**Small six-axis picking arm for public parcel and supply depots**

**Who and why**
- A national postal operator tenders for arms that move small goods between crates on conveyors either side. Staffing late shifts is hard.
- Depot technicians maintain them, so drives and wear parts must be replaceable on site with hand tools.
- 1,500 arms a year.

**Performance**
- 4 kg at the tool face, tool included, 605 mm from shoulder axis to wrist centre. Load centre up to 80 mm ahead of the tool face and 80 mm off its axis.
- Waist travel at least ±150°; a 180° swing with full load in 0.8 s.
- Eight picks a minute, each with a swing out and back, 16 hours a day.
- Repeatability 0.1 mm.
- Picks boxes and bags up to 1 kg by suction, reaching 80 mm down a 50 mm gap between goods.

**Limits**
- Mass 32 kg, for a two-person lift.
- Fixed base within 200 x 300 mm, sockets included, mating plugs excluded.
- Dry indoor depot, 5 to 40 °C, carton dust.
- The arm's own wiring must not hang where bags catch it.

**Safety**
- A power cut must not drop the load or lose the joint positions.
- If control fails, the arm itself must limit waist, shoulder and elbow.

**Must fit**
- Table: four M10 holes on a 130 mm square; two 6 mm pins 134 mm apart across the centre.
- Tool face: ISO 9409-1-31.5-4-M5.
- Cell cabinet: 200 V servo supply, 24 V brake supply.
- Vacuum 0.8 bar below ambient, by the cell's 4 mm hose.
- Near the wrist, for later grippers: eight signal lines of 0.5 A, two switched double-acting air circuits and one straight line, 4 mm hose.

**Maker**
- A robot builder with machining, sheet-metal, welding, coating, electronics and assembly shops, and suppliers of castings, forgings, extrusions, pressings, mouldings, printed parts, gears, bearings and drives.

# The design

## What 4 kg at full stretch asks of each joint

With the arm level, the load's centre lies 605 + 70 + 80 = 755 mm from the shoulder axis. It asks 4 × 9.81 × 0.755 = 30 Nm there; I estimate 33 Nm more for the links. At the wrist the lever is √(150² + 80²) = 170 mm, or 6.7 Nm.

| Joint | Weight asks, Nm | Rated / peak, Nm | Total ratio | Motor | Rated torque at motor, Nm |
|---|---|---|---|---|---|
| J1 waist | 0 | 51 / 127 | 80 | 400 W | 0.64 |
| J2 shoulder | 63 | 87 / 200 | 120 | 400 W | 0.73 |
| J3 elbow | 27 | 44 / 96 | 100 | 200 W | 0.44 |
| J4 forearm turn | 6.7 | 16 / 44 | 80 | 100 W | 0.20 |
| J5 wrist bend | 6.7 | 10 / 30 | 100 | 50 W | 0.10 |
| J6 tool turn | 3.1 | 3.3 / 10 | 50 | 30 W | 0.07 |

Motors rated at 3,000 rpm give 1.27 Nm at 400 W and in proportion below that, so at most 70% is used before losses. Full joint speeds need up to 5,670 rpm, and the torque there is to be confirmed by the supplier. The J5 and J6 reducers bear 16 and 3.7 Nm, and 37 and 12 Nm at peak. The others are ordered to the table.

**Waist swing.** Stretched inertia is about 2.3 (load) + 1.6 (arm) + 0.4 (rotors) = 4.3 kg m². Full speed, 425°/s or 7.42 rad/s, takes 4.3 × 7.42 / 127 = 0.25 s. A 180° swing takes about 0.67 s.

**Accuracy.** One arcminute of gear play is 0.18 mm at 605 mm, already over the limit. All six reducers are therefore strain wave gears with crossed-roller output bearings.

## Forks, so that the gear bearing isn't alone

| Choice | Taken | Rejected, and why |
|---|---|---|
| Joints J2, J3, J5 | Fork: reducer one side, ball bearing the other | Arm hung on one side: 127 Nm of waist torque puts about 1.7 kN across the J2 reducer's 74 mm race; over the fork's 131 mm bearing span it is 1.0 kN |
| J2 motor | Flat, 80 mm frame, 72 mm long, on the axis | J1's 104 mm motor would end 21 mm outside the barrel, where the cables cross |
| J1 motor | Beside the axis, with a belt | A motor on the axis blocks the way for the cables |
| Waist stop | Sliding stop between two urethane bars | Fixed block: even ±150° leaves only 70 mm of arc for block, pin and two buffers, too little for 28 mm of braking at each end |
| Links | Cored castings | Milled from solid: the shoulder alone starts as a block of about 20 kg |

The second side of each fork also carries the cables, through a hollow pivot. The reducer alone locates each link sideways; the ball bearing floats, so the two don't fight.

Upper arm and forearm measure 305 and 300 mm. The J1 motor stands in the base, which is 166 mm wide and 254 mm long from front stop to main socket.

## Catching a runaway

Load and arm at full waist speed hold 3.9 × 7.42² / 2 = 107 J; the rotors add about 11 J, and a drive that keeps pushing up to 127 × 28 / 67 = 53 J. A 12 mm hardened pin under the shoulder meets a steel arc, which slides in a groove and squeezes a urethane bar. For the 107 J alone I estimate 28 mm of travel and 8 kN. All three make at least 171 J, so bars, slider, keeper and pin must be recalculated for that, perhaps at the cost of waist travel beyond ±150°. None of the changes called for here and below is in the model yet, and each holds up its release.

At J2 and J3 a 10 mm pin in the fork runs in a groove of the link and ends on a urethane pad. Peak drive torque gives 200 / 0.053 = 3.8 kN on 10 × 17 mm, or 22 MPa; J3's pad sees about the same. J5 stops metal on metal.

## Materials and processes at 1,500 a year

| Pieces | Material | Process | What it asks of the shape |
|---|---|---|---|
| Base, shoulder, upper arm, elbow, its extension, forearm, wrist | Aluminium A356 | Gravity die casting round sand cores, milled | Draft, openings to hold the cores, 2 mm stock on seats |
| Six covers | ABS V0 | Injection moulding | Even walls of 2 to 2.5 mm, tapered screw wells |
| Pivots, J2 drive plate, tool flange | Steel C45 | Turning, drilling | Round forms |
| Eight pulleys, motor adapters, tool adapter and stem | Aluminium 6061-T6 | Turning, then milling | Belt grooves open at one end |
| Plates and cable brackets | Steel DC01 | Laser, some bent | Flat outlines, one bend at most |
| Waist slider and keeper | Wear steel 450 HB | Laser; slider also milled | Plain arcs |
| J2 and J3 stop pads | TPU | Injection moulding | Draft of 0.6° |
| Cable sleeves and bushes | Acetal | Turning | Snap barbs |

The volume keeps steel casting moulds in use, and sand cores form rooms that a solid core couldn't leave. Motors, reducers, belts, bearings, sockets, valves and the suction cup are bought.

## Wires through six moving joints

Power, brakes and encoder data enter at one rear socket. Beside it are a ten-line user socket and two air inlets. The harness rises through the hollow J1 reducer, crosses J2 and J3 through their pivots and runs along J4's axis.

J4 is the hard place: ±270° over 245 mm is 1,100° a metre. Only single wires and thin pairs go there straight. The two hoses take a 625 mm loop, which brings them to 430° a metre. At J5 the wires make one turn round the axis, like a clock spring.

The harness parts at plugs in three places, so one section can be changed. Two double-solenoid valves sit under the forearm's top panel with five 4 mm outlets. A lithium cell in the base keeps the encoders' turn counts, and a capacitor bridges a change of cell.

## The suction tool

Inside its lip the 42 mm cup seals about 39 mm: 1,195 mm² × 0.08 MPa = 96 N. With the tool pointing down at 605 mm, a 0.67 s swing pulls a 1 kg item sideways with about 38 N. At a friction of 0.5 the cup holds (96 − 10) × 0.5 = 43 N. That is thin. A flung item can hurt someone, so with one on the cup the controller must stretch every swing by half, a 180° one to 1.0 s: 38 × (0.67 / 1.0)² = 17 N. Even that tips the cup off an item whose centre hangs (96 − 10) × 19.5 / 17 = 99 mm below the lip, so deep boxes must go slower still. At 7.5 s a pick there is time for it. A 94 mm stem keeps the lowest 99 mm of the tool within the cup's diameter.

## Building it and opening it again

1. Waist stop, J1 reducer, belt and motor go into the base; the shoulder is bolted on from above.
2. The upper arm is lowered between the ears. Its J2 drive enters through the left ear, its pivot through the right.
3. Elbow, J4 drive, forearm and wrist follow; the harnesses are threaded and tied as the links go on.
4. Panels and covers close it; the tool comes last.

J3 and J5 motors and belts lie under side covers, and the J2 drive comes out through the left ear. The J4 drive comes off with the forearm. The J1 motor and belt are reached from below, so the arm must be unbolted from its table.

## Check against the brief

| Target | Verdict |
|---|---|
| 4 kg at 605 mm | Drive torques bear the weight at every joint by calculation, at J6 with only 5% to spare before friction and acceleration, which have to be added; reducers, bearings and links to be tested |
| Waist ±150° | ±170° as drawn; that the recalculated stop takes no more than 20° a side has to be shown |
| 180° in 0.8 s | To be tested; 0.67 s by calculation, on estimated inertia and before friction and settling. Missed with an item on the cup, which needs at least 1.0 s: either the cup must grip harder, or the buyer be asked to allow it |
| Eight picks a minute, 16 h | Waist: 127 × √(1.0 / 7.5) = 46 Nm against 51 Nm rated, before friction. Waist and shoulder heating to be tested. The shoulder's like sum, and the life of reducers, belts and harness at 8 × 60 × 16 = 7,680 picks a day, have to be worked out |
| 0.1 mm repeatability | To be tested |
| 1 kg by suction | To be tested with the 1.0 s swing; deep boxes need slower swings, and smooth bags may |
| 80 mm down a 50 mm gap | Met: 99 mm at 42 mm diameter; the hose must be led upward |
| 32 kg | Met: 28.2 kg with tool |
| Base 200 x 300 mm | Met: 166 x 254 mm |
| Table, tool face and supplies | Table met: four 11 mm holes on a 130 mm square, two of 6 mm 134 mm apart. Tool face met: four M5 on 31.5 mm. The stem's fitting takes the 4 mm vacuum hose. Supplies missed: the cabinet must also supply 5 V for the encoders, which a converter in the base must make instead, from 24 V taken ahead of the brake switches; its place, fuse and wiring, for 5 × 0.5 = 2.5 W, have to be worked out |
| Lines and air near the wrist | Met: ten lines of 1 A, four switched outlets, one straight |
| No loose wiring | Met: it runs inside links, pivots and covers; the cell's vacuum hose stays outside |
| Power cut | A brake on every motor and a backed-up turn count; holding to be tested. Missed for an item on the cup: it stays only while the cell keeps its vacuum, so the line needs a vacuum tank with a non-return valve, and a control valve that stays open unpowered; the tank's size has to be worked out from the leakage and from how long an item must hang until someone takes it off |
| Limits at waist, shoulder, elbow | Fitted at shoulder and elbow, but with pads too small for a full-speed crash. Missed at the waist, where the stop is sized for 107 of 171 J; waist energy and full-speed crashes at shoulder and elbow to be tested |
| Service on site | Possible with hand tools; J1 and J4 are slow jobs |
| Depot dust, 5 to 40 °C | To be tested; bearings and reducer outputs are sealed, but 1 to 2 mm joint gaps are open |

**Still open.** A full-speed crash at J2, J3 or J5 can bring link against link and do damage. At J2 the load alone brings 2.3 × 4.95² / 2 = 28 J; the pad gives under a degree at peak torque, and has then taken less than 2 J. Buffers where the links meet must be designed. J4 and J6 have no hard stop, so a J4 runaway would tear its harness. That harness is a wear part where J4 uses its whole range. Torn, it could put 200 V on a forearm that has lost its earth wire, so J4 needs a stop, and misses it. The gap round its reducer is 8 mm wide. Still to be worked out for it are a buffer that catches 4 × 0.17² × 7.42² / 2 = 3.2 J of load, the rotor's share and 1.3 J from the drive for each millimetre that it gives, and, against 44 / 0.035 = 1.3 kN from the drive, a stop pin and block, which cut its travel below ±180°.

design.py (build123d, millimetres) builds the pieces and their assembly, and ends with product, the parts list, where each made piece names the folder of its shop programs. Its other words: bodies: what moves as one, the first standing still; joins: how the copies of a body hold; joints: a tree, each at 0 in the pose drawn; stops: copies that meet at the end of a range; couples: gears, screws, belts and cables; order: each copy with the way it comes from, and how far; show: about six seconds of the product at work; stands: false if it is held, hung or bolted down; mounted: what a wall, door or bench holds; part_of: the larger machine; yearly: how many are made in a year; spec: the ratings, loads, sizes and flows of such a product; drives: what moves each axis; tools: tool points with their payload; harnesses: wires and cables with their ends, holds and runs, cut to length. Part 1 of 5:

FILE: design.py
"""Six-axis picking arm, 4 kg at 605 mm, with a suction tool. In each link's frame X points forward, Y to its left and Z up."""
import math
from collections import namedtuple
from functools import cache
from itertools import count

from build123d import *


def polar(radius, angle, centre=(0, 0)):
    return centre[0] + radius * math.cos(math.radians(angle)), centre[1] + radius * math.sin(math.radians(angle))


def bolt_circle(pcd, angles, centre=(0, 0)):
    return [polar(pcd / 2, angle, centre) for angle in angles]


def evenly(count, first=0):
    return tuple(first + k * 360 / count for k in range(count))


def grid(us, vs):
    return [(u, v) for u in us for v in vs]


def oblong(u0, u1, v0, v1, radius):
    return [(u0, v0, radius), (u1, v0, radius), (u1, v1, radius), (u0, v1, radius)]


# ---------------------------------------------------------------- axes
SHOULDER_HEIGHT, ARM_LENGTH, ELBOW_OFFSET, FOREARM_LENGTH, FLANGE_DISTANCE = 345, 305, 10, 300, 70
J1_SEAM, J4_SEAM, SEAM_GAP = 181.5, 164.5, 1
POSE = {"J1": -3, "J2": 25, "J3": 76, "J4": 0, "J5": 76, "J6": 0}  # counted from the stretched, upright arm
TRAVEL = {"J1": (-170, 170), "J2": (-120, 120), "J3": (-125, 155), "J4": (-270, 270), "J5": (-120, 120), "J6": (-360, 360)}
SPEED = {"J1": 425, "J2": 283.33, "J3": 309.35, "J4": 425, "J5": 327.01, "J6": 680}
# N m, rated and peak, within what motor, belt and reducer each bear. With 4 kg at full reach, weight asks 63 of J2, 27 of J3, 6.7 of J4 and J5 and 3.1 of J6;
# the rest of the peak brings each axis to full speed within a quarter of a second.
TORQUE = {"J1": (51, 127), "J2": (87, 200), "J3": (44, 96), "J4": (16, 44), "J5": (10, 30), "J6": (3.3, 10)}
CENTRE, AT_J2, AT_J3, AT_J4 = (0, 0), (0, SHOULDER_HEIGHT), (0, ARM_LENGTH), (0, ELBOW_OFFSET)

# ---------------------------------------------------------------- threads and fits
PITCH = {2.5: 0.45, 3: 0.5, 4: 0.7, 5: 0.8, 6: 1, 8: 1.25, 10: 1.5, 12: 1.75}
TAP_DRILL = {2.5: 2.05, 3: 2.5, 4: 3.3, 5: 4.2, 6: 5, 8: 6.8, 10: 8.5, 12: 10.2}
CLEARANCE = {2.5: 2.9, 3: 3.4, 4: 4.5, 5: 5.5, 6: 6.6, 10: 11}
CAP_HEAD = {2.5: (4.5, 2), 3: (5.5, 2.5), 4: (7, 3), 5: (8.5, 4), 6: (10, 5), 10: (16, 8)}  # ISO 4762: head and key
PILOT_PLAY, RUNNING_GAP, DOWEL_GRIP, DOWEL_CLEARS, LEAD_IN, STOCK = 0.03, 0.04, 0.025, 1, 0.5, 2
EDGE_BREAK = 0.25  # on the milled edges of base, shoulder, forearm and wrist that a hand meets; they are drawn sharp

# ---------------------------------------------------------------- drives
# Reducers and motors are built to the arm maker's order, in housings that fit the links. J1 to J4 have long-cup strain wave gears;
# J5 and J6 have flat ones, which bear 16 and 3.7 N m, and 37 and 12 at their peak. A gear's pitch diameter is its size in tenths of an inch.
# From the input face up: flange, body, output. The wave generator's hub carries the pulley's shaft, or takes the motor's.
Reducer = namedtuple("Reducer", "series size ratio flange_d flange_t body_d body_t out_d length ring_pcd ring_angles ring_m out_pcd out_angles out_m out_depth hub_d shaft_d bore")
REDUCER = {
    "J1": Reducer("long-cup", 25, 50, 110, 10, 90, 39, 76, 46, 102, evenly(12, 15), 4, 48, evenly(8, 22.5), 6, 11, 38, 35, 27),
    "J2": Reducer("long-cup", 25, 120, 107, 10, 86, 38, 74, 46, 98, evenly(12, 15), 4, 48, evenly(8, 22.5), 6, 11, 24, 14, 0),
    "J3": Reducer("long-cup", 20, 80, 90, 6, 72, 26, 60, 34, 82, evenly(12), 3, 42, evenly(8, 22.5), 4, 9, 15, 12, 0),
    "J4": Reducer("long-cup", 17, 50, 78, 8, 62, 32, 52, 38, 70, evenly(8, 22.5), 4, 35, evenly(6, 30), 4, 9, 26, 23, 19),
    "J5": Reducer("flat", 17, 100, 69, 4, 57, 9, 50, 18.5, 63, evenly(8, 22.5), 3, 27, tuple(a for a in evenly(12) if a % 180), 3, 5, 11, 8, 0),
    "J6": Reducer("flat", 14, 50, 55, 15, 43, 22, 35, 25, 49, (45, 75, 105, 135, 225, 255, 285, 315), 3, 28, (75, 105, 255, 285), 3, 5.5, 13, 8, 0)}
# Circular spline, flexspline, wave generator, rollers, seal
REDUCER_GRAMS = {"J1": (850, 615, 400, 34, 1), "J2": (700, 560, 215, 30, 1), "J3": (430, 385, 146, 18, 1), "J4": (330, 242, 127, 10, 1), "J5": (100, 146, 78, 5, 1), "J6": (215, 100, 29, 5, 1)}
INPUT_BOSS, OUTPUT_SPIGOT, WELL_PLAY = {"J3": 4}, {"J3": (26, 5), "J5": (16, 3)}, 0.5  # the J3 gear stands out beyond its input face; spigots: diameter and length
GENERATOR_HUB, GREASE_CAP = {"J2": 14.2, "J6": 6.2}, {"J2": (20, 6), "J6": (14, 4)}  # the cap shuts the way to the end screw
# AC servo motors, from the flange back: stator, brake, encoder. sockets: how far back the power socket and the encoder's lie on its side.
# The flat J2 motor has as much stator and brake as J1's; its sockets lie in its back, at these angles, and face the trunnion's bore.
Motor = namedtuple("Motor", "watts amps frame corner_d stator brake encoder encoder_d pilot_d pcd m shaft_d grams plug sockets")
MOTOR = {
    "J1": Motor(400, 2.6, 60, 80, 62, 24, 18, 52, 50, 70, 5, 14, 1600, "Mini-Fit 2x4", (76, 89.5)),
    "J2": Motor(400, 2.6, 80, 88, 42, 16, 14, 30, 40, 74, 5, 14, 1700, "Mini-Fit 2x4", (220, 330)),
    "J3": Motor(200, 1.5, 56, 66, 52, 22, 18, 44, 40, 58, 4, 11, 1150, "Micro-Fit 2x4", (68, 77.5)),
    "J4": Motor(100, 0.9, 38, 48, 54, 22, 16, 34, 24, 42, 3, 8, 600, "Micro-Fit 2x4", (35, 46)),
    "J5": Motor(50, 0.6, 38, 48, 34, 17, 15, 34, 24, 42, 3, 8, 400, "Micro-Fit 2x4", (45, 54.5)),
    "J6": Motor(30, 0.4, 28, 38, 44, 12, 12, 28, 22, 31, 3, 8, 270, "Micro-Fit 2x4", (34.5, 42.5))}
MOTOR_TURN, J2_SOCKET_R = {"J1": 180, "J2": 0, "J3": -55, "J4": 0, "J5": 180, "J6": 180}, 21
MOTOR_ANGLES, MOTOR_PILOT, MOTOR_THREAD, SHAFT_STEP, SHAFT_FLAT = evenly(4, 45), 1.5, 9, 1, 0.5
ENCODER_PLUG, VALVE_PLUG, USER_PLUG = "JST GH 6", "JST GH 5", "DF11 2x6"
PLUG_ROOM = {"Mini-Fit 2x4": (18.4, 10, 9), "Micro-Fit 2x4": (13.3, 7.3, 6), ENCODER_PLUG: (9.2, 4.6, 3), VALVE_PLUG: (7.9, 4.6, 3), USER_PLUG: (14.4, 5.4, 4.5)}
ENCODER_CORES = {"+5V": "red", "GND": "black", "VBAT": "pink", "{} SD+": "orange", "{} SD-": "violet", "SCREEN": "grey"}
BOARD_FEED = ["+5V", "GND", *(f"{joint} SD{side}" for joint in MOTOR for side in "+-"), "SCREEN"]
# On each solid shaft a parallel key (DIN 6885) drives the hub, and an end screw clamps it against the shaft's shoulder.
ShaftEnd = namedtuple("ShaftEnd", "key depth m length washer")
SHAFT_END = {8: ShaftEnd(2, 1.2, 3, 8, 12), 11: ShaftEnd(4, 2.5, 4, 10, 16), 12: ShaftEnd(4, 2.5, 4, 10, 16), 14: ShaftEnd(5, 3, 5, 12, 18)}
WASHER_T, HUB_PLAY, KEY_CLEARS, SHAFT_SHORT, END_RECESS = {3: 0.8, 4: 1, 5: 1.2}, 0.02, 0.2, 0.2, 2
# HTD belt stages: pitch, teeth of the motor's pulley, the reducer's pulley and the belt; gap from the reducer's input face to the teeth. The J5 belt is slit to width.
Stage = namedtuple("Stage", "pitch small large belt width gap")
STAGE = {"J1": Stage(5, 20, 32, 46, 9, 15), "J3": Stage(5, 20, 25, 80, 9, 5), "J4": Stage(3, 20, 32, 46, 6, 16), "J5": Stage(3, 24, 24, 84, 4, 0.7)}
Htd = namedtuple("Htd", "pitch_line depth root_r tip_r back")  # the pitch line lies over the tips; back: the belt's
HTD, HTD_FLARE = {5: Htd(0.57, 2.16, 1.56, 0.5, 1.7), 3: Htd(0.38, 1.28, 0.91, 0.3, 1.2)}, 14
PULLEY_PLAY, PULLEY_FLANGE, PULLEY_LIP = 0.6, 1.6, 1.8
PULLEY_HUB, SET_M, SET_LENGTH, SET_WAYS = 9, 4, {"J1": 8, "J4": 5}, ("+X", "+Y")  # on a hollow shaft: a hub beside the belt, with two set screws on flats
Bearing = namedtuple("Bearing", "number bore d width grams grip")  # grip: the interference of the ring that turns
BEARING = {"J2": Bearing(6814, 70, 90, 10, 134, 0.02), "J3": Bearing(6810, 50, 65, 7, 52, 0.02), "J5": Bearing(6807, 35, 47, 7, 30, 0.015)}
BEARING_FLOAT = 0.5  # the reducer alone locates a link along its axis
# A snap ring WR 70 holds the J2 bearing on its trunnion. The ring: thickness, depth and gap; its groove: diameter and width; the land beyond it
SNAP_RING, SNAP_GROOVE, SNAP_LAND = (2, 2.8, 5), (68.2, 2.2), 1.8
O_RING, O_SQUEEZE = {"J2": (32, 4), "J6": (14, 4)}, 0.25  # bore and cord; they seal on the ends of the motor's and the reducer's spigots
ADAPTER_T, ADAPTER_FLANGE, SEAL, BELT_TRAVEL = {"J2": 6, "J6": 6}, 3, (2.5, 2), 2


def tip_radius(stage, teeth):
    return round(teeth * stage.pitch / math.tau - HTD[stage.pitch].pitch_line, 2)


def hub_length(joint):
    """What an end screw clamps."""
    return GENERATOR_HUB.get(joint) or PULLEY_FLANGE + STAGE[joint].width + PULLEY_PLAY - END_RECESS


def centre_distance(stage):
    straight = (stage.belt - (stage.small + stage.large) / 2) * stage.pitch
    return (straight + math.sqrt(straight ** 2 - 2 * ((stage.large - stage.small) * stage.pitch / math.pi) ** 2)) / 4


# ---------------------------------------------------------------- base
FOOT, FOOT_HEIGHT, FOOT_PITCH, FOOT_SEAT, FOOT_BOLT_LENGTH = 150, 14, 130, 13, 25
FOOT_BOLTS = grid((-FOOT_PITCH / 2, FOOT_PITCH / 2), (-FOOT_PITCH / 2, FOOT_PITCH / 2))
FOOT_DOWELS = [(0, -67), (0, 67)]
DATUM_LUG = (FOOT / 2 + 8, 22, 7)  # the foot's front stop: reach, half width, height
BASE_LOW_R, BASE_TOP_R, BASE_TOP, BASE_WALL = 75, 83, J1_SEAM - SEAM_GAP / 2, 10
BOX_BACK, BOX_HALF, BOX_HEIGHT, BOX_WALL, BOX_ROOF = -145, 55, 137, 7, 5  # connector box behind the base
DECK_LOW, DECK_TOP, DECK_BORE, DECK_WELL, CLAMP_HOLES = 148, 158, 58, 152, bolt_circle(80, evenly(4, 45))
BOTTOM_WINDOW, BOTTOM_PLATE, BOTTOM_RECESS = oblong(-92, 48, -42, 42, 14), oblong(-103, 59, -51, 51, 12), 5
BOTTOM_SCREWS = grid((-90, -22, 46), (-46.5, 46.5))
PANEL_WINDOW, PANEL, PANEL_SCREWS = oblong(-39, 39, 20, 125, 5), oblong(-52, 52, 9, 133, 5), grid((-46, 46), (16, 71, 126))
PANEL_FRAME, PANEL_BOSS_D, PANEL_BOSS = 8, 10, 12  # the panel's frame is cored out between the bosses of its screws
PANEL_T, BOTTOM_T, USER_PANEL_T, THIN_T, BRACKET_T, BRACKET_BEND, BRACKET_CORNER = 4, 3, 2.5, 1.5, 2, 1, 3
J1_MOTOR_AT, J1_MOTOR_FACE, J1_PLATE_T, J1_POSTS = (-centre_distance(STAGE["J1"]), 0), 122, 4, grid((-54, -10), (-35, 35))
# Waist stop: a hardened pin under the shoulder meets a slider, which floats in a groove of the deck between two urethane bars.
# Over 28 mm a bar takes the 107 J of a runaway with 4 kg at full reach, at 8 kN, and then fills 83% of its pocket.
# The slider is so long that its tail then lifts with only 1.1 kN, under a ring of wear plate that the reducer's screws hold down.
J1_STOP_R, J1_STOP_D, STOP_LEDGE, STOP_FLOOR, STOP_TRACK = 67, 12, 167.8, 154, (17, 143)  # the groove: width, degrees each way
SLIDER_T, SLIDER_BODY, SLIDER_HALF, SLIDER_CRADLE, BUFFER_SECTION, BUFFER_PRELOAD = 25, 13.5, 62, 21, (10, 14), 0.2  # the half is in degrees
KEEPER_T, KEEPER_NOTCH, KEEPER_SEAT = 3, 31, DECK_TOP + REDUCER["J1"].flange_t  # the notch for the slider's nose: degrees each way
MAIN_SOCKET_AT, USER_SOCKET_AT, AIR_INLETS, AIR_INLET_TAIL, EARTH_AT = (-12, 48), (30, 34), [(23.5, 54), (33, 63)], 16, (22, 70)
EARTH_LUG, EARTH_SCREW = 0.8, (4, 8, 8)  # thread, length, toothed washer
BOARD_SIZE, BOARD_T, BOARD_AT, BOARD_HOLES, BOARD_STANDOFF = (74, 50), 1.6, (0, 98), grid((-33, 33), (-21, 21)), 8
CELL_HOLDER_AT, CELL_HOLDER_HOLES = (-26, 8), [(-23.25, 14), (23.25, 2)]
BOARD_POSTS = [(BOARD_AT[0] + u, BOARD_AT[1] + v) for u, v in BOARD_HOLES]

# ---------------------------------------------------------------- shoulder
SHOULDER_FOOT, EAR_R, BODY_HALF, EAR_GAP, SHOULDER_WALL = J1_SEAM + SEAM_GAP / 2, 67, 94.5, 54, 5.5
# z, half depth, half width, fullness (2 is an ellipse)
SHOULDER_ROWS = [(SHOULDER_FOOT - 2 * STOCK, 83, 83, 2), (215, 82, 85, 2.1), (250, 78, 89, 2.5), (285, 72, 92, 3.3), (320, 68, 94, 4.2), (SHOULDER_HEIGHT, EAR_R, BODY_HALF, 4.5)]
SADDLE, SADDLE_FRONT, SADDLE_BACK, SADDLE_BLEND = 264, 57, -40, 17
SADDLE_SEAT, SADDLE_BORE, SADDLE_PLATE, SADDLE_SCREWS = SADDLE - THIN_T, 62, oblong(-36, 40, -35, 35, 8), grid((-29, 33), (-29, 29))
SHOULDER_FLOOR, SHOULDER_HUB = 198, 214
STOP_LUMP = (81, 10, 212)  # x, radius, top
EAR_SEAT, EAR_WELL, EAR_BORE = 70, 120, 108
DRIVE_SEAT, DRIVE_FACE, DRIVE_CUP, DRIVE_SCREW_SEAT = 63, 89, 94, 66.5  # the drive plate's two faces, its cup's diameter, and where its screws bear
EAR_RIM, EAR_LAND = 75.4, 0.7  # the well's rim is cut back to a land
EAR_PCD, CABLE_NOTCH, CABLE_NOTCH_SPAN = 114, 26, (64, 86)
EAR_SCREWS, EAR_COVER_SCREWS = bolt_circle(EAR_PCD, evenly(12, 225)), bolt_circle(107, evenly(3, 90))
EAR_EARTH_AT = (-52, 0)
EYEBOLT_AT, EYEBOLT_FACE, EYE_D, EYE_BAR = (-25, 205), 84, 36, 8  # DIN 580 M8
TAG, TAG_T, TAG_HOLE, TAG_RING_R, TAG_WIRE = oblong(-17, 29, -96, 7, 2), 0.5, 5, 9, 1.2

# ---------------------------------------------------------------- upper arm
BARREL_R, BARREL_HALF, ARM_HALF, CHEEK_R, CHEEK_GAP, ARM_WALL = 63, 52, 62, 54, 48, 4.5
# z, back, front, half width, crown of the back, corner radius behind and in front
ARM_ROWS = [(20, -43, 44, 47, 10, 22, 10), (40, -43, 43.5, 51, 10, 22, 10), (62, -45, 42, 48, 10, 22, 10), (99, -54.5, 37, 53.5, 9, 18, 9), (130, -64, 33, 63, 6, 10, 7),
            (175, -69, 33, 64, 4, 6, 6), (220, -65, 41, 64, 3, 6, 6), (265, -57, 51, 64, 3, 6, 6), (290, -54.5, 53.5, 64, 3, 6, 6), (ARM_LENGTH, -CHEEK_R, CHEEK_R, 64, 3, 6, 6)]
CROTCH = [(-105, 161, 25), (-20.5, 221, 24), (23, 158.5, 60), (23, 10, 25)]  # x, z, radius: floor of the fork, which runs down the front as a channel
CROTCH_BLEND = 18
J2_SEAT, J2_MOTOR_BORE, ARM_EARTH_AT = 34, 90, (16, 212)
J2_CABLE_WAY, J2_CABLE_WALL, J2_STOP_WALL, J2_CHANNEL = 74, -43, -30, oblong(-32, 8, 10, 72, 5)  # the cables leave the barrel between the ends of the stop groove
ARM_STRUT_AT, ARM_STRUT_ANGLE, ARM_STRUT_D, ARM_CLIP_SCREW = (-6, -26, 100), 50, 7, (4, 232)  # the cables are tied to the strut
J3_BELT_ANGLE = 261.5
J3_MOTOR_AT, J3_WINDOW, J3_PLATE_T = polar(centre_distance(STAGE["J3"]), J3_BELT_ANGLE, AT_J3), 69, 3
J3_PLATE_SCREWS = [(16, 186), (-49, 194), (-14, 208)]
ARM_COVER_FOOT, COVER_WALL = 124, 2.5
ARM_COVER_ROWS = [(0, 0), (6, 1), (12, 4.5), (17, 11), (20, 19), (21.5, 28)]  # height over the cheek, inset from the rim
ARM_COVER_SCREWS, ARM_COVER_TOP_SCREWS = [(32, 238), (20, 160), (-52, 226)], bolt_circle(REDUCER["J3"].ring_pcd, (0, 180), AT_J3)

# ---------------------------------------------------------------- elbow
ELBOW_R, ELBOW_HALF, ELBOW_FRONT, EXTENSION_FRONT, ELBOW_WALL = 54, 46.5, 95, J4_SEAM - SEAM_GAP / 2, 4.2
# x, bottom, top, bevel
ELBOW_ROWS = [(0, -ELBOW_R, ELBOW_R, 7), (45, -52, 54, 8), (ELBOW_FRONT, -46, 54, 9), (135, -38, 54, 9), (EXTENSION_FRONT + 2 * STOCK, -34, 54, 9)]
ELBOW_RECESS, ELBOW_RECESS_DEPTH = oblong(50, 61, -19, 19, 5), 2.5
J3_HUB_WALL, J3_STOP_WALL, J4_SEAT, J4_BULKHEAD, J4_PULLEY_BORE, ELBOW_EARTH_AT = 22, -31.5, 130, 120, 38, (0, 41)
J4_MOTOR_AT, J4_MOTOR_FACE, J4_PLATE_T, J4_POSTS = (0, ELBOW_OFFSET - centre_distance(STAGE["J4"])), 101, 3, grid((-25, 25), (ELBOW_OFFSET - 5, ELBOW_OFFSET + 10))
EXTENSION_SCREWS, EXTENSION_DOWELS = grid((-34.5, 34.5), (ELBOW_OFFSET - 31.5, ELBOW_OFFSET + 31.5)), grid((-40, 40), [ELBOW_OFFSET])

# ---------------------------------------------------------------- forearm
FORK_HALF, FORK_R, FORK_BEVEL, FORK_GAP, FORK_SIDE, FORK_WALL, FORK_COVER_WALL = 47.5, 44, 9, 28.5, 36, 4, 2
FORK_BACK, FORK_HUB_WALL = J4_SEAM + SEAM_GAP / 2 - FOREARM_LENGTH, -126
FORK_ROOT = [(-81, 64, 8), (-41, 0, 45), (-81, -64, 8)]  # x, z, radius: floor of the fork
ROOT_BORE, ROOT_PLUG = 44, (-62, -56)  # driver's way to the J4 screws
J5_BELT_ANGLE, J5_SEAT, FORK_EARTH_AT = 192, 33.5, (-47, 27)
J5_MOTOR_AT, J5_PLATE_SCREWS = polar(centre_distance(STAGE["J5"]), J5_BELT_ANGLE), [(-114, -22), (-100, 7), (-74, 7)]
J5_MOTOR_FACE, J5_PLATE_SEAT = FORK_SIDE - THIN_T, oblong(-121.5, -66.5, -39.3, 13, 5)  # the plate lies flush, so that the belt clears its screws
J5_WINDOW, FORK_WINDOW, FORK_CLIP_SCREW = oblong(-109, -66.5, -39.3, 1.5, 5), oblong(-122, -68, -38, 30, 8), (-58, -6)
FORK_COVER_SCREWS = [*bolt_circle(78, (-35, 35)), *grid((-40, -129), (-37.5, 37.5))]
USER_PANEL, USER_WINDOW, USER_SEAT, USER_PANEL_SCREWS = oblong(-132, -74, -32, 32, 5), oblong(-124.5, -82, -29.3, 29.3, 4), FORK_R - USER_PANEL_T, grid((-127.8, -78.2), (-26, 26))
USER_OUTLET_AT, AIR_OUTLET_D, AIR_OUTLETS, VALVE_SCREWS = (-93, -2), 8, grid([-119.5], (-18, -9, 0, 9, 18)), grid([-110], (-17, 17))
AIR_SLOT = oblong(-123.8, -115.2, -22.5, 22.5, 3.5)
VALVE_BLOCK, MANIFOLD_T, VALVE_SIZE = oblong(-124, -103, -28.5, 28.5, 3.5), 12, (7.4, 57, 15)  # the two valves hang under the manifold
VALVE_PLUG_Z, VALVE_INLETS, VALVE_EXHAUSTS = 22, grid((-18, 18), [32.5]), grid((-9, 9), [37])

# ---------------------------------------------------------------- wrist and tool
WRIST_R, WRIST_HALF, WRIST_FRONT, NOSE_R, WRIST_ROOM_HALF = 43.5, 27, 42.5, 31, 15.5
J6_SEAT, J6_SIDE_CUT = 35, 12  # the J6 reducer is as wide as the wrist, so its well is open at the sides
J6_SPIGOT_D, J5_HUB_WALL, ZERO_NOTCH = 42, 15, (8, 2, 3.5)  # the notch: width, depth, length
# ISO 9409-1-31.5-4-M5
FLANGE_D, FLANGE_T, FLANGE_SKIRT, FLANGE_RECESS, FLANGE_PCD, FLANGE_PIN = 40, 7, 2, (20, 5), 31.5, 5
FLANGE_HOLES, FLANGE_PIN_AT = bolt_circle(FLANGE_PCD, evenly(4, 45)), polar(FLANGE_PCD / 2, 0)
FLANGE_COUNTERBORE = 6.4  # for the heads of the J6 output screws
ADAPTER_D, ADAPTER_SKIRT, ADAPTER_RIM, ADAPTER_LENGTH, ADAPTER_SEAT = 68, 6, 1, 22, 4
STEM_D, STEM_LENGTH = 21, 94
STEM_M, STEM_STUD, STEM_RELIEF, STEM_PORT, STEM_FLAT = 12, 18, (9.4, 3), 9, 1.7
CUP_D, CUP_HEIGHT, CUP_M, CUP_STUD = 42, 19, 10, 10

# ---------------------------------------------------------------- trunnions, stops, sleeves
Trunnion = namedtuple("Trunnion", "link_half seat pilot_d flange_d flange_t bore screws m")
TRUNNION = {"J2": Trunnion(BARREL_HALF, 49, J2_CABLE_WAY, 88, 3, 64, tuple(bolt_circle(81, evenly(8, 22.5))), 3),
            "J3": Trunnion(ELBOW_HALF, 59, 55, 70, 3, 43, tuple(bolt_circle(62, evenly(6))), 3),
            "J5": Trunnion(WRIST_HALF, 33, 40, 57, 3, 31, tuple(bolt_circle(48, evenly(4, 45))), 3)}
TRUNNION_PILOT, J2_SPIGOT, J2_BEARING_FACE = 4, 2.5, EAR_SEAT - SNAP_LAND - SNAP_GROOVE[1]
# A hardened dowel in the fork reaches into a groove of the link, and meets its end just past the travel. At J2 and J3 the ends are urethane pads, which bear
# the drive's peak torque at under 25 MPa and give less than a degree to it. In a crash at full speed the links land on each other, which spares dowel and groove.
# The pads are only pegged, and come out through a window in the fork. A gauge pin through the fork finds the link's hole at the joint's zero.
Stop = namedtuple("Stop", "radius angle d reach length pad window gauge", defaults=[0, 0, 0])  # pad: from its face to the centre of its round end; window, gauge: angles
STOP = {"J2": Stop(53, 300, 10, 17, 35, 2.5, 120, 150), "J3": Stop(42, 90, 10, 10.5, 26, 2.5, 320, 285), "J5": Stop(34, 180, 5, 3.5, 12)}
STOP_PLAY, STOP_OVERRUN, PAD_WINDOW = 0.5, 0.3, 3  # round the dowel; degrees; degrees each way
PAD_PEG, PAD_GRIP, PAD_HORN, GAUGE_D = (4, 3), 0.1, 2, 4  # the peg: diameter and length
SLEEVE = {"J1": (25, 22, 88, 10), "J4": (18, 16, 72, 6)}  # outside, bore, length, and length of the seat
SLEEVE_COLLAR, SLEEVE_GRIP, SLEEVE_BARB = (1.5, 1.5), 0.08, 0.3
BUSH = {"J2": (73, 4.5, 5), "J3": (49, 2, 3.5)}  # the collar's diameter and length, and the radius of its mouth
BUSH_WALL, BUSH_TIP, BUSH_LIP = 2.5, 3, 2  # the tip stands out of the trunnion, with a round lip

# ---------------------------------------------------------------- faces of the drives, and dowels
J2_INPUT_FACE, J5_INPUT_FACE, J6_INPUT_FACE = J2_SEAT + ADAPTER_FLANGE, J5_SEAT + REDUCER["J5"].flange_t, J6_SEAT + ADAPTER_FLANGE
J2_MOTOR_FACE, J6_MOTOR_FACE, J3_SEAT = J2_INPUT_FACE - ADAPTER_T["J2"], J6_INPUT_FACE - ADAPTER_T["J6"], ARM_HALF - REDUCER["J3"].flange_t
J1_OUTPUT_FACE, J2_OUTPUT_FACE, J3_OUTPUT_FACE = DECK_TOP + REDUCER["J1"].length, J2_INPUT_FACE + REDUCER["J2"].length, ARM_HALF - REDUCER["J3"].length
J4_OUTPUT_FACE, J5_OUTPUT_FACE = J4_SEAT + REDUCER["J4"].length - FOREARM_LENGTH, J5_INPUT_FACE - REDUCER["J5"].length
J1_BODY_WELL, J3_BODY_WELL = (REDUCER["J1"].body_d + 2, DECK_TOP + REDUCER["J1"].body_t + 1), (REDUCER["J3"].body_d + 2, ARM_HALF - REDUCER["J3"].body_t - 1)  # diameter and floor
# Each is pressed by depth into the face of tight that lies at level, in the frame of body, and stands out along way.
# A reducer's ring and its output are each centred by a pilot and clocked by one dowel, which slips into the reducer: no press force goes through its bearings.
Dowels = namedtuple("Dowels", "d length depth body way points level tight")
# The reducers are ordered with a short radial slot for it, which holds it closely round the axis and takes up the scatter of its distance from the pilot.
ACROSS, DOWEL_SLOT = (0, 180), 0.5  # the slot's length beyond its width
DOWELS = {
    "J1 ring dowel": Dowels(4, 14, 6, "base", "+Z", bolt_circle(REDUCER["J1"].ring_pcd, [0]), DECK_TOP, "Base"),
    "J2 ring dowel": Dowels(4, 16, 6, "arm", "+Y", bolt_circle(REDUCER["J2"].ring_pcd, [0]), J2_SEAT, "Upper arm"),
    "J3 ring dowel": Dowels(3, 10, 5, "arm", "+Y", bolt_circle(REDUCER["J3"].ring_pcd, [15], AT_J3), J3_SEAT, "Upper arm"),
    "J4 ring dowel": Dowels(4, 14, 6, "elbow", "+X", bolt_circle(REDUCER["J4"].ring_pcd, [0], AT_J4), J4_SEAT, "Elbow extension"),
    "J5 ring dowel": Dowels(3, 8, 4.5, "forearm", "+Y", bolt_circle(REDUCER["J5"].ring_pcd, [0]), J5_SEAT, "Forearm"),
    "J6 ring dowel": Dowels(3, 16, 6, "wrist", "+X", bolt_circle(REDUCER["J6"].ring_pcd, [90]), J6_SEAT, "Wrist"),
    "J1 output dowel": Dowels(6, 16, 9, "shoulder", "-Z", bolt_circle(REDUCER["J1"].out_pcd, [0]), J1_OUTPUT_FACE, "Shoulder"),
    "J2 output dowel": Dowels(8, 14, 6, "shoulder", "-Y", bolt_circle(60, [0], AT_J2), J2_OUTPUT_FACE, "Drive plate"),
    "J3 output dowel": Dowels(5, 12, 6, "elbow", "+Y", bolt_circle(REDUCER["J3"].out_pcd, [0]), J3_OUTPUT_FACE, "Elbow"),
    "J4 output dowel": Dowels(4, 12, 6, "forearm", "-X", bolt_circle(REDUCER["J4"].out_pcd, [0]), J4_OUTPUT_FACE, "Forearm"),
    "J5 output dowel": Dowels(4, 8, 4, "wrist", "+Y", bolt_circle(REDUCER["J5"].out_pcd, [0]), J5_OUTPUT_FACE, "Wrist"),
    "J6 output dowel": Dowels(3, 10, 6, "tool", "-Z", bolt_circle(REDUCER["J6"].out_pcd, [180]), -FLANGE_T, "Tool flange"),
    "Drive plate dowel": Dowels(3, 12, 6, "shoulder", "+Y", bolt_circle(EAR_PCD, ACROSS, AT_J2), DRIVE_SEAT, "Shoulder"),
    "Extension dowel": Dowels(4, 12, 7, "elbow", "+X", EXTENSION_DOWELS, ELBOW_FRONT, "Elbow"),
    "Tool dowel": Dowels(FLANGE_PIN, 12, 7, "tool", "-Z", [FLANGE_PIN_AT], 0, "Tool adapter"),
    "J1 stop dowel": Dowels(J1_STOP_D, 40, 30, "shoulder", "-Z", [(J1_STOP_R, 0)], SHOULDER_FOOT, "Shoulder")}
for joint, body, way, at, face, tight in (("J2", "shoulder", "+Y", AT_J2, -BARREL_HALF, "Shoulder"), ("J3", "arm", "+Y", AT_J3, -ELBOW_HALF, "Upper arm"), ("J5", "forearm", "+Y", CENTRE, -WRIST_HALF, "Forearm")):
    stop = STOP[joint]
    DOWELS[f"{joint} stop dowel"] = Dowels(stop.d, stop.length, stop.length - stop.reach, body, way, [polar(stop.radius, stop.angle, at)], face, tight)

# ---------------------------------------------------------------- sockets, posts and cable holders
Socket = namedtuple("Socket", "flange pitch m shell_d shell tail_d tail contacts")  # contacts: (circle, count)
# In the main socket a ring of earth contacts parts the motor phases, outside it, from brakes and signals, inside it.
MAIN_SOCKET, USER_SOCKET, SOCKET_FLANGE_T = Socket(57, 47, 3, 50, 22, 44, 12, ((6, 4), (14, 11), (22, 17), (30, 11), (39, 18))), Socket(24, 18, 2.5, 18, 14, 16.5, 8, ((3, 2), (9.5, 8))), 2.5
POST = {"Board post": (3, 5.5, BOARD_STANDOFF, PANEL_T), "J1 post": (4, 7, DECK_LOW - J1_MOTOR_FACE - J1_PLATE_T, 6), "J4 post": (3, 5.5, J4_BULKHEAD - J4_MOTOR_FACE - J4_PLATE_T, 6)}  # thread, flats, length, stud
BUNDLE_R = {"panel": 4, "base": 6.6, "elbow": 5.5, "branch": 2, "hoses": 4, "forearm": 3.8, "wrist": 2}
TIE_REACH, BASE_BRACKETS, EAR_BRACKET_SCREWS = {"base": 67, "ear": 62, "elbow": 122, "branch": 25, "hoses": 24, "forearm": 44, "wrist": 26.5}, [((5, 14), -90), ((18, -28), 0)], grid((-14, 14), [-50])
ELBOW_BRACKET_AT, WRIST_BRACKET_X, WRIST_TIE_Z = (15.5, 30.5), 3, -2
CLIP, CLIP_T = {"arm": (10.5, 11, 10), "forearm": (4, 7.5, 8)}, 1.4  # bore, from the screw to the bore, width
GLIDE_T, GLIDE_HOLE = 0.5, 29


# ---------------------------------------------------------------- sketches
WAY = {"+X": Vector(1, 0, 0), "-X": Vector(-1, 0, 0), "+Y": Vector(0, 1, 0), "-Y": Vector(0, -1, 0), "+Z": Vector(0, 0, 1), "-Z": Vector(0, 0, -1)}


def spot(way, point, level):
    """The point (u, v) on the two other axes, at that level on the axis of way."""
    u, v = point[:2]
    return Vector({"X": (level, u, v), "Y": (u, level, v), "Z": (u, v, level)}[way[1]])


def sheet(way, level):
    """The sketch plane at that level, with u and v as in spot."""
    return {"X": Plane.YZ.offset(level), "Y": Plane.XZ.offset(-level), "Z": Plane.XY.offset(level)}[way[1]]


def seat(way, point, level, turn=0):
    """A place whose Z points along way, and whose X is turned from u toward v."""
    return Plane(spot(way, point, level), spot(way, polar(1, turn), 0), WAY[way]).location


def corners(points):
    """Start, middle and end of the arc at each corner (u, v, radius) of a closed outline; a sharp corner is one point."""
    out = []
    for before, here, after in zip(points[-1:] + points[:-1], points, points[1:] + points[:1]):
        corner, radius = Vector(*here[:2]), here[2] if len(here) > 2 else 0
        if not radius:
            out.append([corner])
            continue
        a, b = ((Vector(*p[:2]) - corner).normalized() for p in (before, after))
        half = math.radians(a.get_angle(b)) / 2
        leg = radius / math.tan(half)
        out.append([corner + a * leg, corner + (a + b).normalized() * (radius / math.sin(half) - radius), corner + b * leg])
    return out


def outline(points, plane=Plane.XY):
    """A face of lines and arcs through corners (u, v) or (u, v, radius)."""
    bends, edges = corners(list(points)), []
    for bend, following in zip(bends, bends[1:] + bends[:1]):
        if len(bend) == 3:
            edges.append(Edge.make_three_point_arc(*bend))
        if (following[0] - bend[-1]).length > 1e-6:
            edges.append(Edge.make_line(bend[-1], following[0]))
    return plane * Face(Wire(edges))


def bow(radius, start, end, parts=2):
    """The corners of an arc about the origin."""
    step = (end - start) / parts
    return [polar(radius, start), *[(*polar(radius / math.cos(math.radians(step / 2)), start + (k + 0.5) * step), radius) for k in range(parts)], polar(radius, end)]


def sector(inner, outer, start, end):
    """The corners of a piece of a ring."""
    return bow(outer, start, end) + bow(inner, end, start)


def profile(points):
    """Half the section (radius, z) of a round piece."""
    return outline(points, Plane.XZ)


def inset(points, by, least=0.8):
    """An anticlockwise outline, moved inward."""
    out = []
    for before, here, after in zip(points[-1:] + points[:-1], points, points[1:] + points[:1]):
        a, b = (Vector(*here[:2]) - Vector(*before[:2])).normalized(), (Vector(*after[:2]) - Vector(*here[:2])).normalized()
        shift = Vector(-a.Y - b.Y, a.X + b.X) * (by / (1 + a.dot(b)))
        out.append((here[0] + shift.X, here[1] + shift.Y, max(here[2] - by * math.copysign(1, a.cross(b).Z), least)))
    return out


def prism(way, points, start, end):
    return Solid.extrude(outline(points, sheet(way, start)), spot(way, CENTRE, end - start))


def rod(way, point, d, start, end, end_d=None):
    """A cylinder or cone along the axis of way."""
    plane = Plane(spot(way, point, start), z_dir=spot(way, CENTRE, end - start))
    return Solid.make_cone(d / 2, end_d / 2, abs(end - start), plane) if end_d else Solid.make_cylinder(d / 2, abs(end - start), plane)


def oval(z, depth, width, fullness):
    """A section of the shoulder: a superellipse."""
    reach = lambda t: (abs(math.cos(t) / depth) ** fullness + abs(math.sin(t) / width) ** fullness) ** (-1 / fullness)
    turns = [math.radians(a) for a in range(-90, 91, 15)]
    return Face(Wire([Edge.make_spline([Vector(s * reach(t) * math.cos(t), s * reach(t) * math.sin(t), z) for t in turns], [Vector(k * s * width * math.pi / 12, 0, 0) for k in (1, -1)],
                                       parameters=list(range(len(turns))), scale=False) for s in (1, -1)]))


def crowned(z, back, front, half, crown, behind, ahead):
    """A section of the upper arm: flat sides, crowned back and front."""
    ridge, fall = 1.8 * half, 3
    return outline([(front, 0, ridge), (front - fall, half, ahead), (back + crown, half, behind), (back, 0, ridge), (back + crown, -half, behind), (front - fall, -half, ahead)], sheet("+Z", z))


def bevelled(x, bottom, top, bevel, half, wall=0):
    """A section of elbow or forearm: a square with bevelled corners; top and bottom fall away from the middle by their draft."""
    fall, low = 0.8, 1.3 * bevel
    right = [(half - bevel, bottom + fall, 5), (half, bottom + low, 5), (half, top - low, 5), (half - bevel, top - fall, 5)]
    return outline(inset([(0, bottom, 100), *right, (0, top, 100), *[(-y, z, r) for y, z, r in right[::-1]]], wall, 3), sheet("+X", x))


def half_of(face, plane):
    return face.split(plane, Keep.TOP)


def roofed(points, half, draft=1.1):
    """Three sections of a block across Y that narrows from its middle by the draft."""
    ends = inset(points, half * math.tan(math.radians(draft)))
    return [outline(ends, sheet("+Y", -half)), outline(points, sheet("+Y", 0)), outline(ends, sheet("+Y", half))]


# ---------------------------------------------------------------- machined features
# Each is cut from the side that way names; top and floor are levels on that axis.
Facing = namedtuple("Facing", "name way area floor")
Pocket = namedtuple("Pocket", "name way area top floor")
Bore = namedtuple("Bore", "name way at d top floor fit", defaults=[False])
Groove = namedtuple("Groove", "name way at radius angles width top floor")
Teeth = namedtuple("Teeth", "name way count tip form top floor")
Drilled = namedtuple("Drilled", "name way points d top floor sink", defaults=[0])
Spotface = namedtuple("Spotface", "name way points d top floor")
Reamed = namedtuple("Reamed", "name way points d top floor")
Tapped = namedtuple("Tapped", "name way points m top floor")
FACING_CLEARS, DRILL_POINT, REAM_STOCK, REAM_RUNOUT, TAP_RUNOUT = 8, 140, 0.2, 1, 3  # the tap's run-out is in pitches


def htd_groove(tip, form):
    """Half a belt groove that opens along X: the root arc's centre, the flank's two ends, the tip arc's centre and its end on the rim."""
    root, flank, normal = Vector(tip - form.depth + form.root_r, 0), Vector(*polar(1, HTD_FLARE)), Vector(*polar(1, HTD_FLARE + 90))
    foot = root + normal * (form.root_r + form.tip_r)
    run = math.sqrt((tip - form.tip_r) ** 2 - foot.dot(normal) ** 2) - foot.dot(flank)
    centre = foot + flank * run
    return root, root + normal * form.root_r, centre - normal * form.tip_r, centre, centre.normalized() * tip


def cutters(cut):
    """The solids that a machined feature takes away."""
    out = sum(WAY[cut.way])
    if isinstance(cut, Facing):
        return [prism(cut.way, cut.area, cut.floor, cut.floor + out * FACING_CLEARS)]
    if isinstance(cut, Pocket):
        return [prism(cut.way, cut.area, cut.floor, cut.top)]
    if isinstance(cut, Groove):
        with BuildSketch(sheet(cut.way, cut.floor)) as arc:
            SlotArc(Edge.make_three_point_arc(*[polar(cut.radius, a, cut.at) for a in (cut.angles[0], sum(cut.angles) / 2, cut.angles[1])]), cut.width)
        return [Solid.extrude(arc.sketch.face(), spot(cut.way, CENTRE, cut.top - cut.floor))]
    if isinstance(cut, Teeth):
        _, low, high, centre, rim = htd_groove(cut.tip, cut.form)
        with BuildSketch(sheet(cut.way, cut.floor)) as gap:
            with BuildLine():
                RadiusArc((cut.tip - cut.form.depth, 0), low, cut.form.root_r)
                Line(low, high)
                RadiusArc(high, rim, -cut.form.tip_r)
                Polyline(rim, (cut.tip + 1, rim.Y), (cut.tip + 1, 0))
                mirror(about=Plane.XZ)
            make_face()
        groove = Solid.extrude(gap.sketch.face(), (0, 0, cut.top - cut.floor))
        return [groove.rotate(Axis.Z, angle) for angle in evenly(cut.count, 180 / cut.count)]
    depth = abs(cut.top - cut.floor)
    point = lambda d, z: [(d / 2, -z), (0, -z - d / 2 / math.tan(math.radians(DRILL_POINT / 2)))]
    if isinstance(cut, Bore) and cut.fit:
        wall = [(cut.d / 2 + LEAD_IN, 0), (cut.d / 2, -LEAD_IN), (cut.d / 2, -depth), (0, -depth)]
    elif isinstance(cut, (Bore, Spotface)):
        wall = [(cut.d / 2, 0), (cut.d / 2, -depth), (0, -depth)]
    elif isinstance(cut, Drilled):
        wall = [*([(cut.sink / 2, 0), (cut.d / 2, (cut.d - cut.sink) / 2)] if cut.sink else [(cut.d / 2, 0)]), *point(cut.d, depth)]
    else:
        d, drill, runout = (cut.m, TAP_DRILL[cut.m], TAP_RUNOUT * PITCH[cut.m]) if isinstance(cut, Tapped) else (cut.d, cut.d - REAM_STOCK, REAM_RUNOUT)
        wall = [(d / 2, 0), (d / 2, -depth), (drill / 2, -depth), *point(drill, depth + runout)]
    tool = Solid.revolve(profile([(0, 0), *wall]), 360, Axis.Z)
    return [seat(cut.way, p, cut.top) * tool for p in ([cut.at] if isinstance(cut, Bore) else cut.points)]


def machine(cuts):
    """Cuts the features from the part that is being built: faces, then seats and pockets, then holes."""
    for kinds in (Facing, (Pocket, Bore, Groove, Spotface, Teeth), (Drilled, Reamed, Tapped)):
        if tools := [tool for cut in cuts if isinstance(cut, kinds) for tool in cutters(cut)]:
            add(tools, mode=Mode.SUBTRACT, clean=False)


def ring_holes(joint, centre=CENTRE):
    return bolt_circle(REDUCER[joint].ring_pcd, REDUCER[joint].ring_angles, centre)


def output_holes(joint):
    return bolt_circle(REDUCER[joint].out_pcd, REDUCER[joint].out_angles)


def motor_holes(joint, centre=CENTRE, turn=0):
    return bolt_circle(MOTOR[joint].pcd, [turn + a for a in MOTOR_ANGLES], centre)


def countersink(m):
    return round(2.24 * m + 0.05, 1)  # ISO 10642


def dowel_points(name):
    """The dowels' places, counted from their joint's axis."""
    u, v = {"J3 ring dowel": AT_J3, "J4 ring dowel": AT_J4, "J2 output dowel": AT_J2, "Drive plate dowel": AT_J2}.get(name, CENTRE)
    return [(a - u, b - v) for a, b in DOWELS[name].points]


def dowel_seats(name, through=None):
    """Tight holes: blind, or through a wall to that level."""
    row = DOWELS[name]
    return Reamed(name, row.way, row.points, row.d - DOWEL_GRIP, row.level, through or row.level - sum(WAY[row.way]) * row.depth)


def dowel_holes(name, way, top, floor, play=HUB_PLAY):
    return Reamed(name, way, dowel_points(name), DOWELS[name].d + play, top, floor)


def zero_notch(way, face, skin):
    """A notch in the underside (at the waist, in the back), at a joint's face, for the gauge that sets the joint's zero."""
    wide, deep, length = ZERO_NOTCH
    across, inward = (-wide / 2, wide / 2), (skin - wide, skin + deep)
    return Pocket("zero notch", way, oblong(*(inward + across if way[1] == "Z" else across + inward), 3.2), face, face - sum(WAY[way]) * length)


def stop_groove(joint, way, face, zero=0):
    """The groove in which the fork's dowel runs; zero is the joint's angle at which the two frames are parallel."""
    stop, (low, high) = STOP[joint], TRAVEL[joint]
    middle, more = stop.angle - zero, STOP_OVERRUN + math.degrees((stop.d / 2 + stop.pad if stop.pad else -STOP_PLAY) / stop.radius)
    return Groove(f"{joint} stop groove", way, CENTRE, stop.radius, (middle + low - more, middle + high + more), stop.d + 2 * STOP_PLAY, face, face - math.copysign(stop.reach + 2 * STOP_PLAY, face))


STOP_GROOVE = {"J2": stop_groove("J2", "-Y", -BARREL_HALF), "J3": stop_groove("J3", "-Y", -ELBOW_HALF, 90), "J5": stop_groove("J5", "-Y", -WRIST_HALF)}


def link_stop(joint, inner_wall, zero=0):
    """The link's stop groove, the holes for its pads' pegs, and its gauge hole."""
    stop, groove = STOP[joint], STOP_GROOVE[joint]
    return [groove, Reamed("pad pegs", "-Y", bolt_circle(2 * stop.radius, groove.angles), PAD_PEG[0], groove.floor, inner_wall + 1),
            Reamed(f"{joint} gauge hole", "-Y", [polar(stop.radius, stop.gauge - zero)], GAUGE_D, groove.top, groove.top + 6)]


def fork_stop(joint, at, face, gap):
    """The fork's window for the pads, and its gauge hole."""
    stop = STOP[joint]
    return [Groove(f"{joint} pad window", "-Y", at, stop.radius, (stop.window - PAD_WINDOW, stop.window + PAD_WINDOW), STOP_GROOVE[joint].width, -face, 1 - gap),
            Reamed(f"{joint} gauge hole", "-Y", [polar(stop.radius, stop.gauge, at)], GAUGE_D, -face, 1 - gap)]


def bearing_seat(joint, inner_wall):
    """The support bearing's seat on the cable side, with a shoulder for its outer ring."""
    bearing, face = BEARING[joint], -TRUNNION[joint].link_half
    return [Bore(f"{joint} bearing seat", "-Y", CENTRE, bearing.d - bearing.grip, face, face + bearing.width, True), Bore(f"{joint} cable way", "-Y", CENTRE, bearing.d - 4, face + bearing.width, inner_wall)]


def trunnion_seat(joint, at, face, gap):
    trunnion = TRUNNION[joint]
    return [Bore(f"{joint} trunnion well", "-Y", at, trunnion.flange_d + 1, -face, -trunnion.seat),
            Bore(f"{joint} trunnion pilot", "-Y", at, trunnion.pilot_d, -trunnion.seat, 1 - gap, True),
            Tapped(f"{joint} trunnion screws", "-Y", [(at[0] + u, at[1] + v) for u, v in trunnion.screws], trunnion.m, -trunnion.seat, 1 - gap),
            Reamed(f"{joint} stop dowel", "-Y", DOWELS[f"{joint} stop dowel"].points, STOP[joint].d - DOWEL_GRIP, -face, 1 - gap)]


def fork_gap(points, half, blend, wall):
    """The room between two cheeks, blended into its floor, and grown by wall."""
    with BuildPart() as gap:
        extrude(outline(inset(points, -wall), Plane.XZ), half + wall, both=True)
        fillet([e for e in gap.edges() if abs(abs(e.center().Y) - half - wall) < 1e-6], blend + wall)
    return gap.part


# ---------------------------------------------------------------- base
def base_wall(less, low, high):
    return [(BASE_LOW_R - less, low), (BASE_LOW_R + 5.5 - less, 100, 1200), (BASE_TOP_R - less - (BASE_TOP - high) * 0.03, high)]


@cache
def base_skin():
    with BuildPart() as skin:
        edge, low = FOOT / 2 + 0.75, -2 * STOCK
        (reach, lug_half, lug_top), wall = DATUM_LUG, base_wall(0, FOOT_HEIGHT + 2, BASE_TOP + 2 * STOCK)
        revolve(profile([(0, low), (FOOT, low), (FOOT, FOOT_HEIGHT - 3), (*wall[0], 10), *wall[1:], (0, wall[-1][1])]), Axis.Z)
        with BuildSketch(sheet("+Z", low)):
            Circle(FOOT + 1)
            add(outline([(edge, 0), (edge - 1.5, FOOT / 2, 3), (1.5 - edge, FOOT / 2, 3), (-edge, 0), (1.5 - edge, -FOOT / 2, 3), (edge - 1.5, -FOOT / 2, 3)]), mode=Mode.SUBTRACT)
        extrude(amount=2 * FOOT_HEIGHT, mode=Mode.SUBTRACT)
        loft(roofed(oblong(BOX_BACK - 2 * STOCK, -20, low + 0.5, BOX_HEIGHT + 1, 3), BOX_HALF), ruled=True)
        loft(roofed(oblong(60, reach, low + 1, lug_top, 2.5), lug_half, 4), ruled=True)
    return skin.part


@cache
def base_room():
    with BuildPart() as room:
        wall = base_wall(BASE_WALL, FOOT_HEIGHT + 1, DECK_LOW - 1)
        revolve(profile([(0, FOOT_HEIGHT + 1), (*wall[0], 4), wall[1], (*wall[2], 4), (0, DECK_LOW - 1)]), Axis.Z)
        add(prism("+X", oblong(BOX_WALL - BOX_HALF, BOX_HALF - BOX_WALL, FOOT_HEIGHT + 2, BOX_HEIGHT - BOX_ROOF, 5), BOX_BACK + PANEL_FRAME, -20))
        r = PANEL_BOSS_D / 2
        add([prism("+X", oblong(*sorted((y - math.copysign(r, y), 2 * y)), z - r, z + r, r - 1), BOX_BACK, BOX_BACK + PANEL_BOSS) for y, z in PANEL_SCREWS], mode=Mode.SUBTRACT)
        add(prism("+X", PANEL_WINDOW, BOX_BACK - 24, BOX_BACK + 20))
        add(prism("+Z", BOTTOM_WINDOW, -24, FOOT_HEIGHT + 5))
        add(rod("+Z", CENTRE, DECK_BORE, DECK_LOW - 5, DECK_TOP + 5))
        add(rod("+Z", CENTRE, REDUCER["J1"].flange_d - 2 * STOCK, DECK_TOP + STOCK, BASE_TOP))
        add(rod("+Z", CENTRE, DECK_WELL - 2 * STOCK, STOP_LEDGE + STOCK, BASE_TOP + 24))
    return room.part

BASE_CUTS = [
    Facing("mounting face", "-Z", oblong(BOX_BACK - 6, DATUM_LUG[0] + 2, -80, 80, 0), 0),
    Pocket("bottom plate recess", "-Z", inset(BOTTOM_PLATE, -0.5), 0, BOTTOM_RECESS),
    Tapped("bottom plate screws", "-Z", BOTTOM_SCREWS, 3, BOTTOM_RECESS, BOTTOM_RECESS + 7),
    Reamed("locating pins", "-Z", FOOT_DOWELS, 6, 0, 8),
    Spotface("motor posts", "-Z", J1_POSTS, 12, DECK_LOW - 3, DECK_LOW),
    Facing("waist face", "+Z", oblong(-86, 86, -86, 86, 0), BASE_TOP),
    Bore("waist well", "+Z", CENTRE, DECK_WELL, BASE_TOP, STOP_LEDGE),
    Bore("J1 reducer seat", "+Z", CENTRE, REDUCER["J1"].flange_d + PILOT_PLAY, STOP_LEDGE, DECK_TOP, True),
    Groove("J1 stop groove", "+Z", CENTRE, J1_STOP_R, (180 - STOP_TRACK[1], 180 + STOP_TRACK[1]), STOP_TRACK[0], STOP_LEDGE, STOP_FLOOR),
    Tapped("J1 ring screws", "+Z", ring_holes("J1"), 4, DECK_TOP, DECK_LOW - 3),
    dowel_seats("J1 ring dowel"),
    Tapped("motor posts", "+Z", J1_POSTS, 4, DECK_TOP, DECK_LOW - 3),
    Drilled("clamping holes", "+Z", CLAMP_HOLES, CLEARANCE[6], DECK_TOP, DECK_LOW - 2),
    zero_notch("+Z", BASE_TOP, -BASE_TOP_R),
    Spotface("foot bolt seats", "+Z", FOOT_BOLTS, 17, FOOT_HEIGHT + 6, FOOT_SEAT),
    Drilled("foot bolts", "-Z", FOOT_BOLTS, CLEARANCE[10], 0, FOOT_HEIGHT + 3),
    Facing("panel face", "-X", oblong(-64, 64, -6, BOX_HEIGHT + 4, 0), BOX_BACK),
    Tapped("panel screws", "-X", PANEL_SCREWS, 4, BOX_BACK, BOX_BACK + 7)]


def make_base():
    with BuildPart() as base:
        add(base_skin())
        add(base_room(), mode=Mode.SUBTRACT)
        machine(BASE_CUTS)
    return base.part


# ---------------------------------------------------------------- shoulder
@cache
def shoulder_form(wall=0):
    """Round at the waist, it flares to the ears, which are round about J2."""
    with BuildPart() as form:
        sections = [oval(z, depth - wall, width - wall, fullness) for z, depth, width, fullness in SHOULDER_ROWS]
        loft(sections)
        revolve(half_of(sections[-1], Plane.YZ), Axis((0, 0, SHOULDER_HEIGHT), (0, -1, 0)), 180)
    return form.part


@cache
def shoulder_skin():
    with BuildPart() as skin:
        add(shoulder_form())
        x, radius, top = STOP_LUMP
        revolve(profile([(x, SHOULDER_FOOT - 3), (x + radius, SHOULDER_FOOT - 3), (x + radius, top, radius - 1), (x, top)]), Axis((x, 0, 0), (0, 0, 1)))
        add([rod("+Y", EYEBOLT_AT, 28, s * 70, s * (EYEBOLT_FACE + STOCK), 22) for s in (1, -1)])
    return skin.part


@cache
def shoulder_gap(wall=0):
    top = SHOULDER_HEIGHT + EAR_R + 22
    return fork_gap([(-115, SADDLE - 84, 18), (SADDLE_BACK, SADDLE, 8), (SADDLE_FRONT, SADDLE, 20), (115, SADDLE - 43, 18), (90, top, 30), (-90, top, 30)], EAR_GAP, SADDLE_BLEND, wall)


@cache
def shoulder_room():
    with BuildPart() as room:
        add(shoulder_form(SHOULDER_WALL))
        add(prism("+Z", oblong(-100, 100, -100, 100, 0), SHOULDER_FLOOR + 1, SHOULDER_HEIGHT - 27), mode=Mode.INTERSECT)
        add([rod("+Z", CENTRE, 110, SHOULDER_FLOOR, SHOULDER_HUB + 1, 84), rod("+Z", (J1_STOP_R, 0), 36, SHOULDER_FLOOR, SHOULDER_HUB + 3, 28)], mode=Mode.SUBTRACT)
        add(rod("+Y", AT_J2, EAR_WELL + 7, -100, 100), mode=Mode.SUBTRACT)
        add(shoulder_gap(SHOULDER_WALL + 1), mode=Mode.SUBTRACT)
        for s, bore, floor in ((1, EAR_BORE, DRIVE_SEAT), (-1, BEARING["J2"].d, EAR_SEAT)):
            add(prism("+Y", oblong(EYEBOLT_AT[0] - 10, EYEBOLT_AT[0] + 10, SHOULDER_FOOT, EYEBOLT_AT[1] + 10, 9), s * 62, s * 95), mode=Mode.SUBTRACT)
            add(rod("+Y", AT_J2, bore - 2 * STOCK, s * (EAR_GAP - 8), s * (floor + 4)))
            add(rod("+Y", AT_J2, EAR_WELL - 2 * STOCK, s * (floor + STOCK), s * (BODY_HALF + 14)))
        add(prism("+Z", oblong(-CABLE_NOTCH / 2, CABLE_NOTCH / 2, -CABLE_NOTCH_SPAN[1], -CABLE_NOTCH_SPAN[0], 4), SADDLE + 10, SHOULDER_HEIGHT - EAR_WELL / 2 + 5))
        add(rod("+Z", CENTRE, SADDLE_BORE, SADDLE - 12, SADDLE + 8))
        for d, top in ((SLEEVE["J1"][0], SHOULDER_HUB + 7), (REDUCER["J1"].out_d, J1_OUTPUT_FACE), J1_BODY_WELL):
            add(rod("+Z", CENTRE, d - 2 * STOCK, SHOULDER_FOOT - 24, top - STOCK))
    return room.part


def at_j2(points):
    return [(u, v + SHOULDER_HEIGHT) for u, v in points]
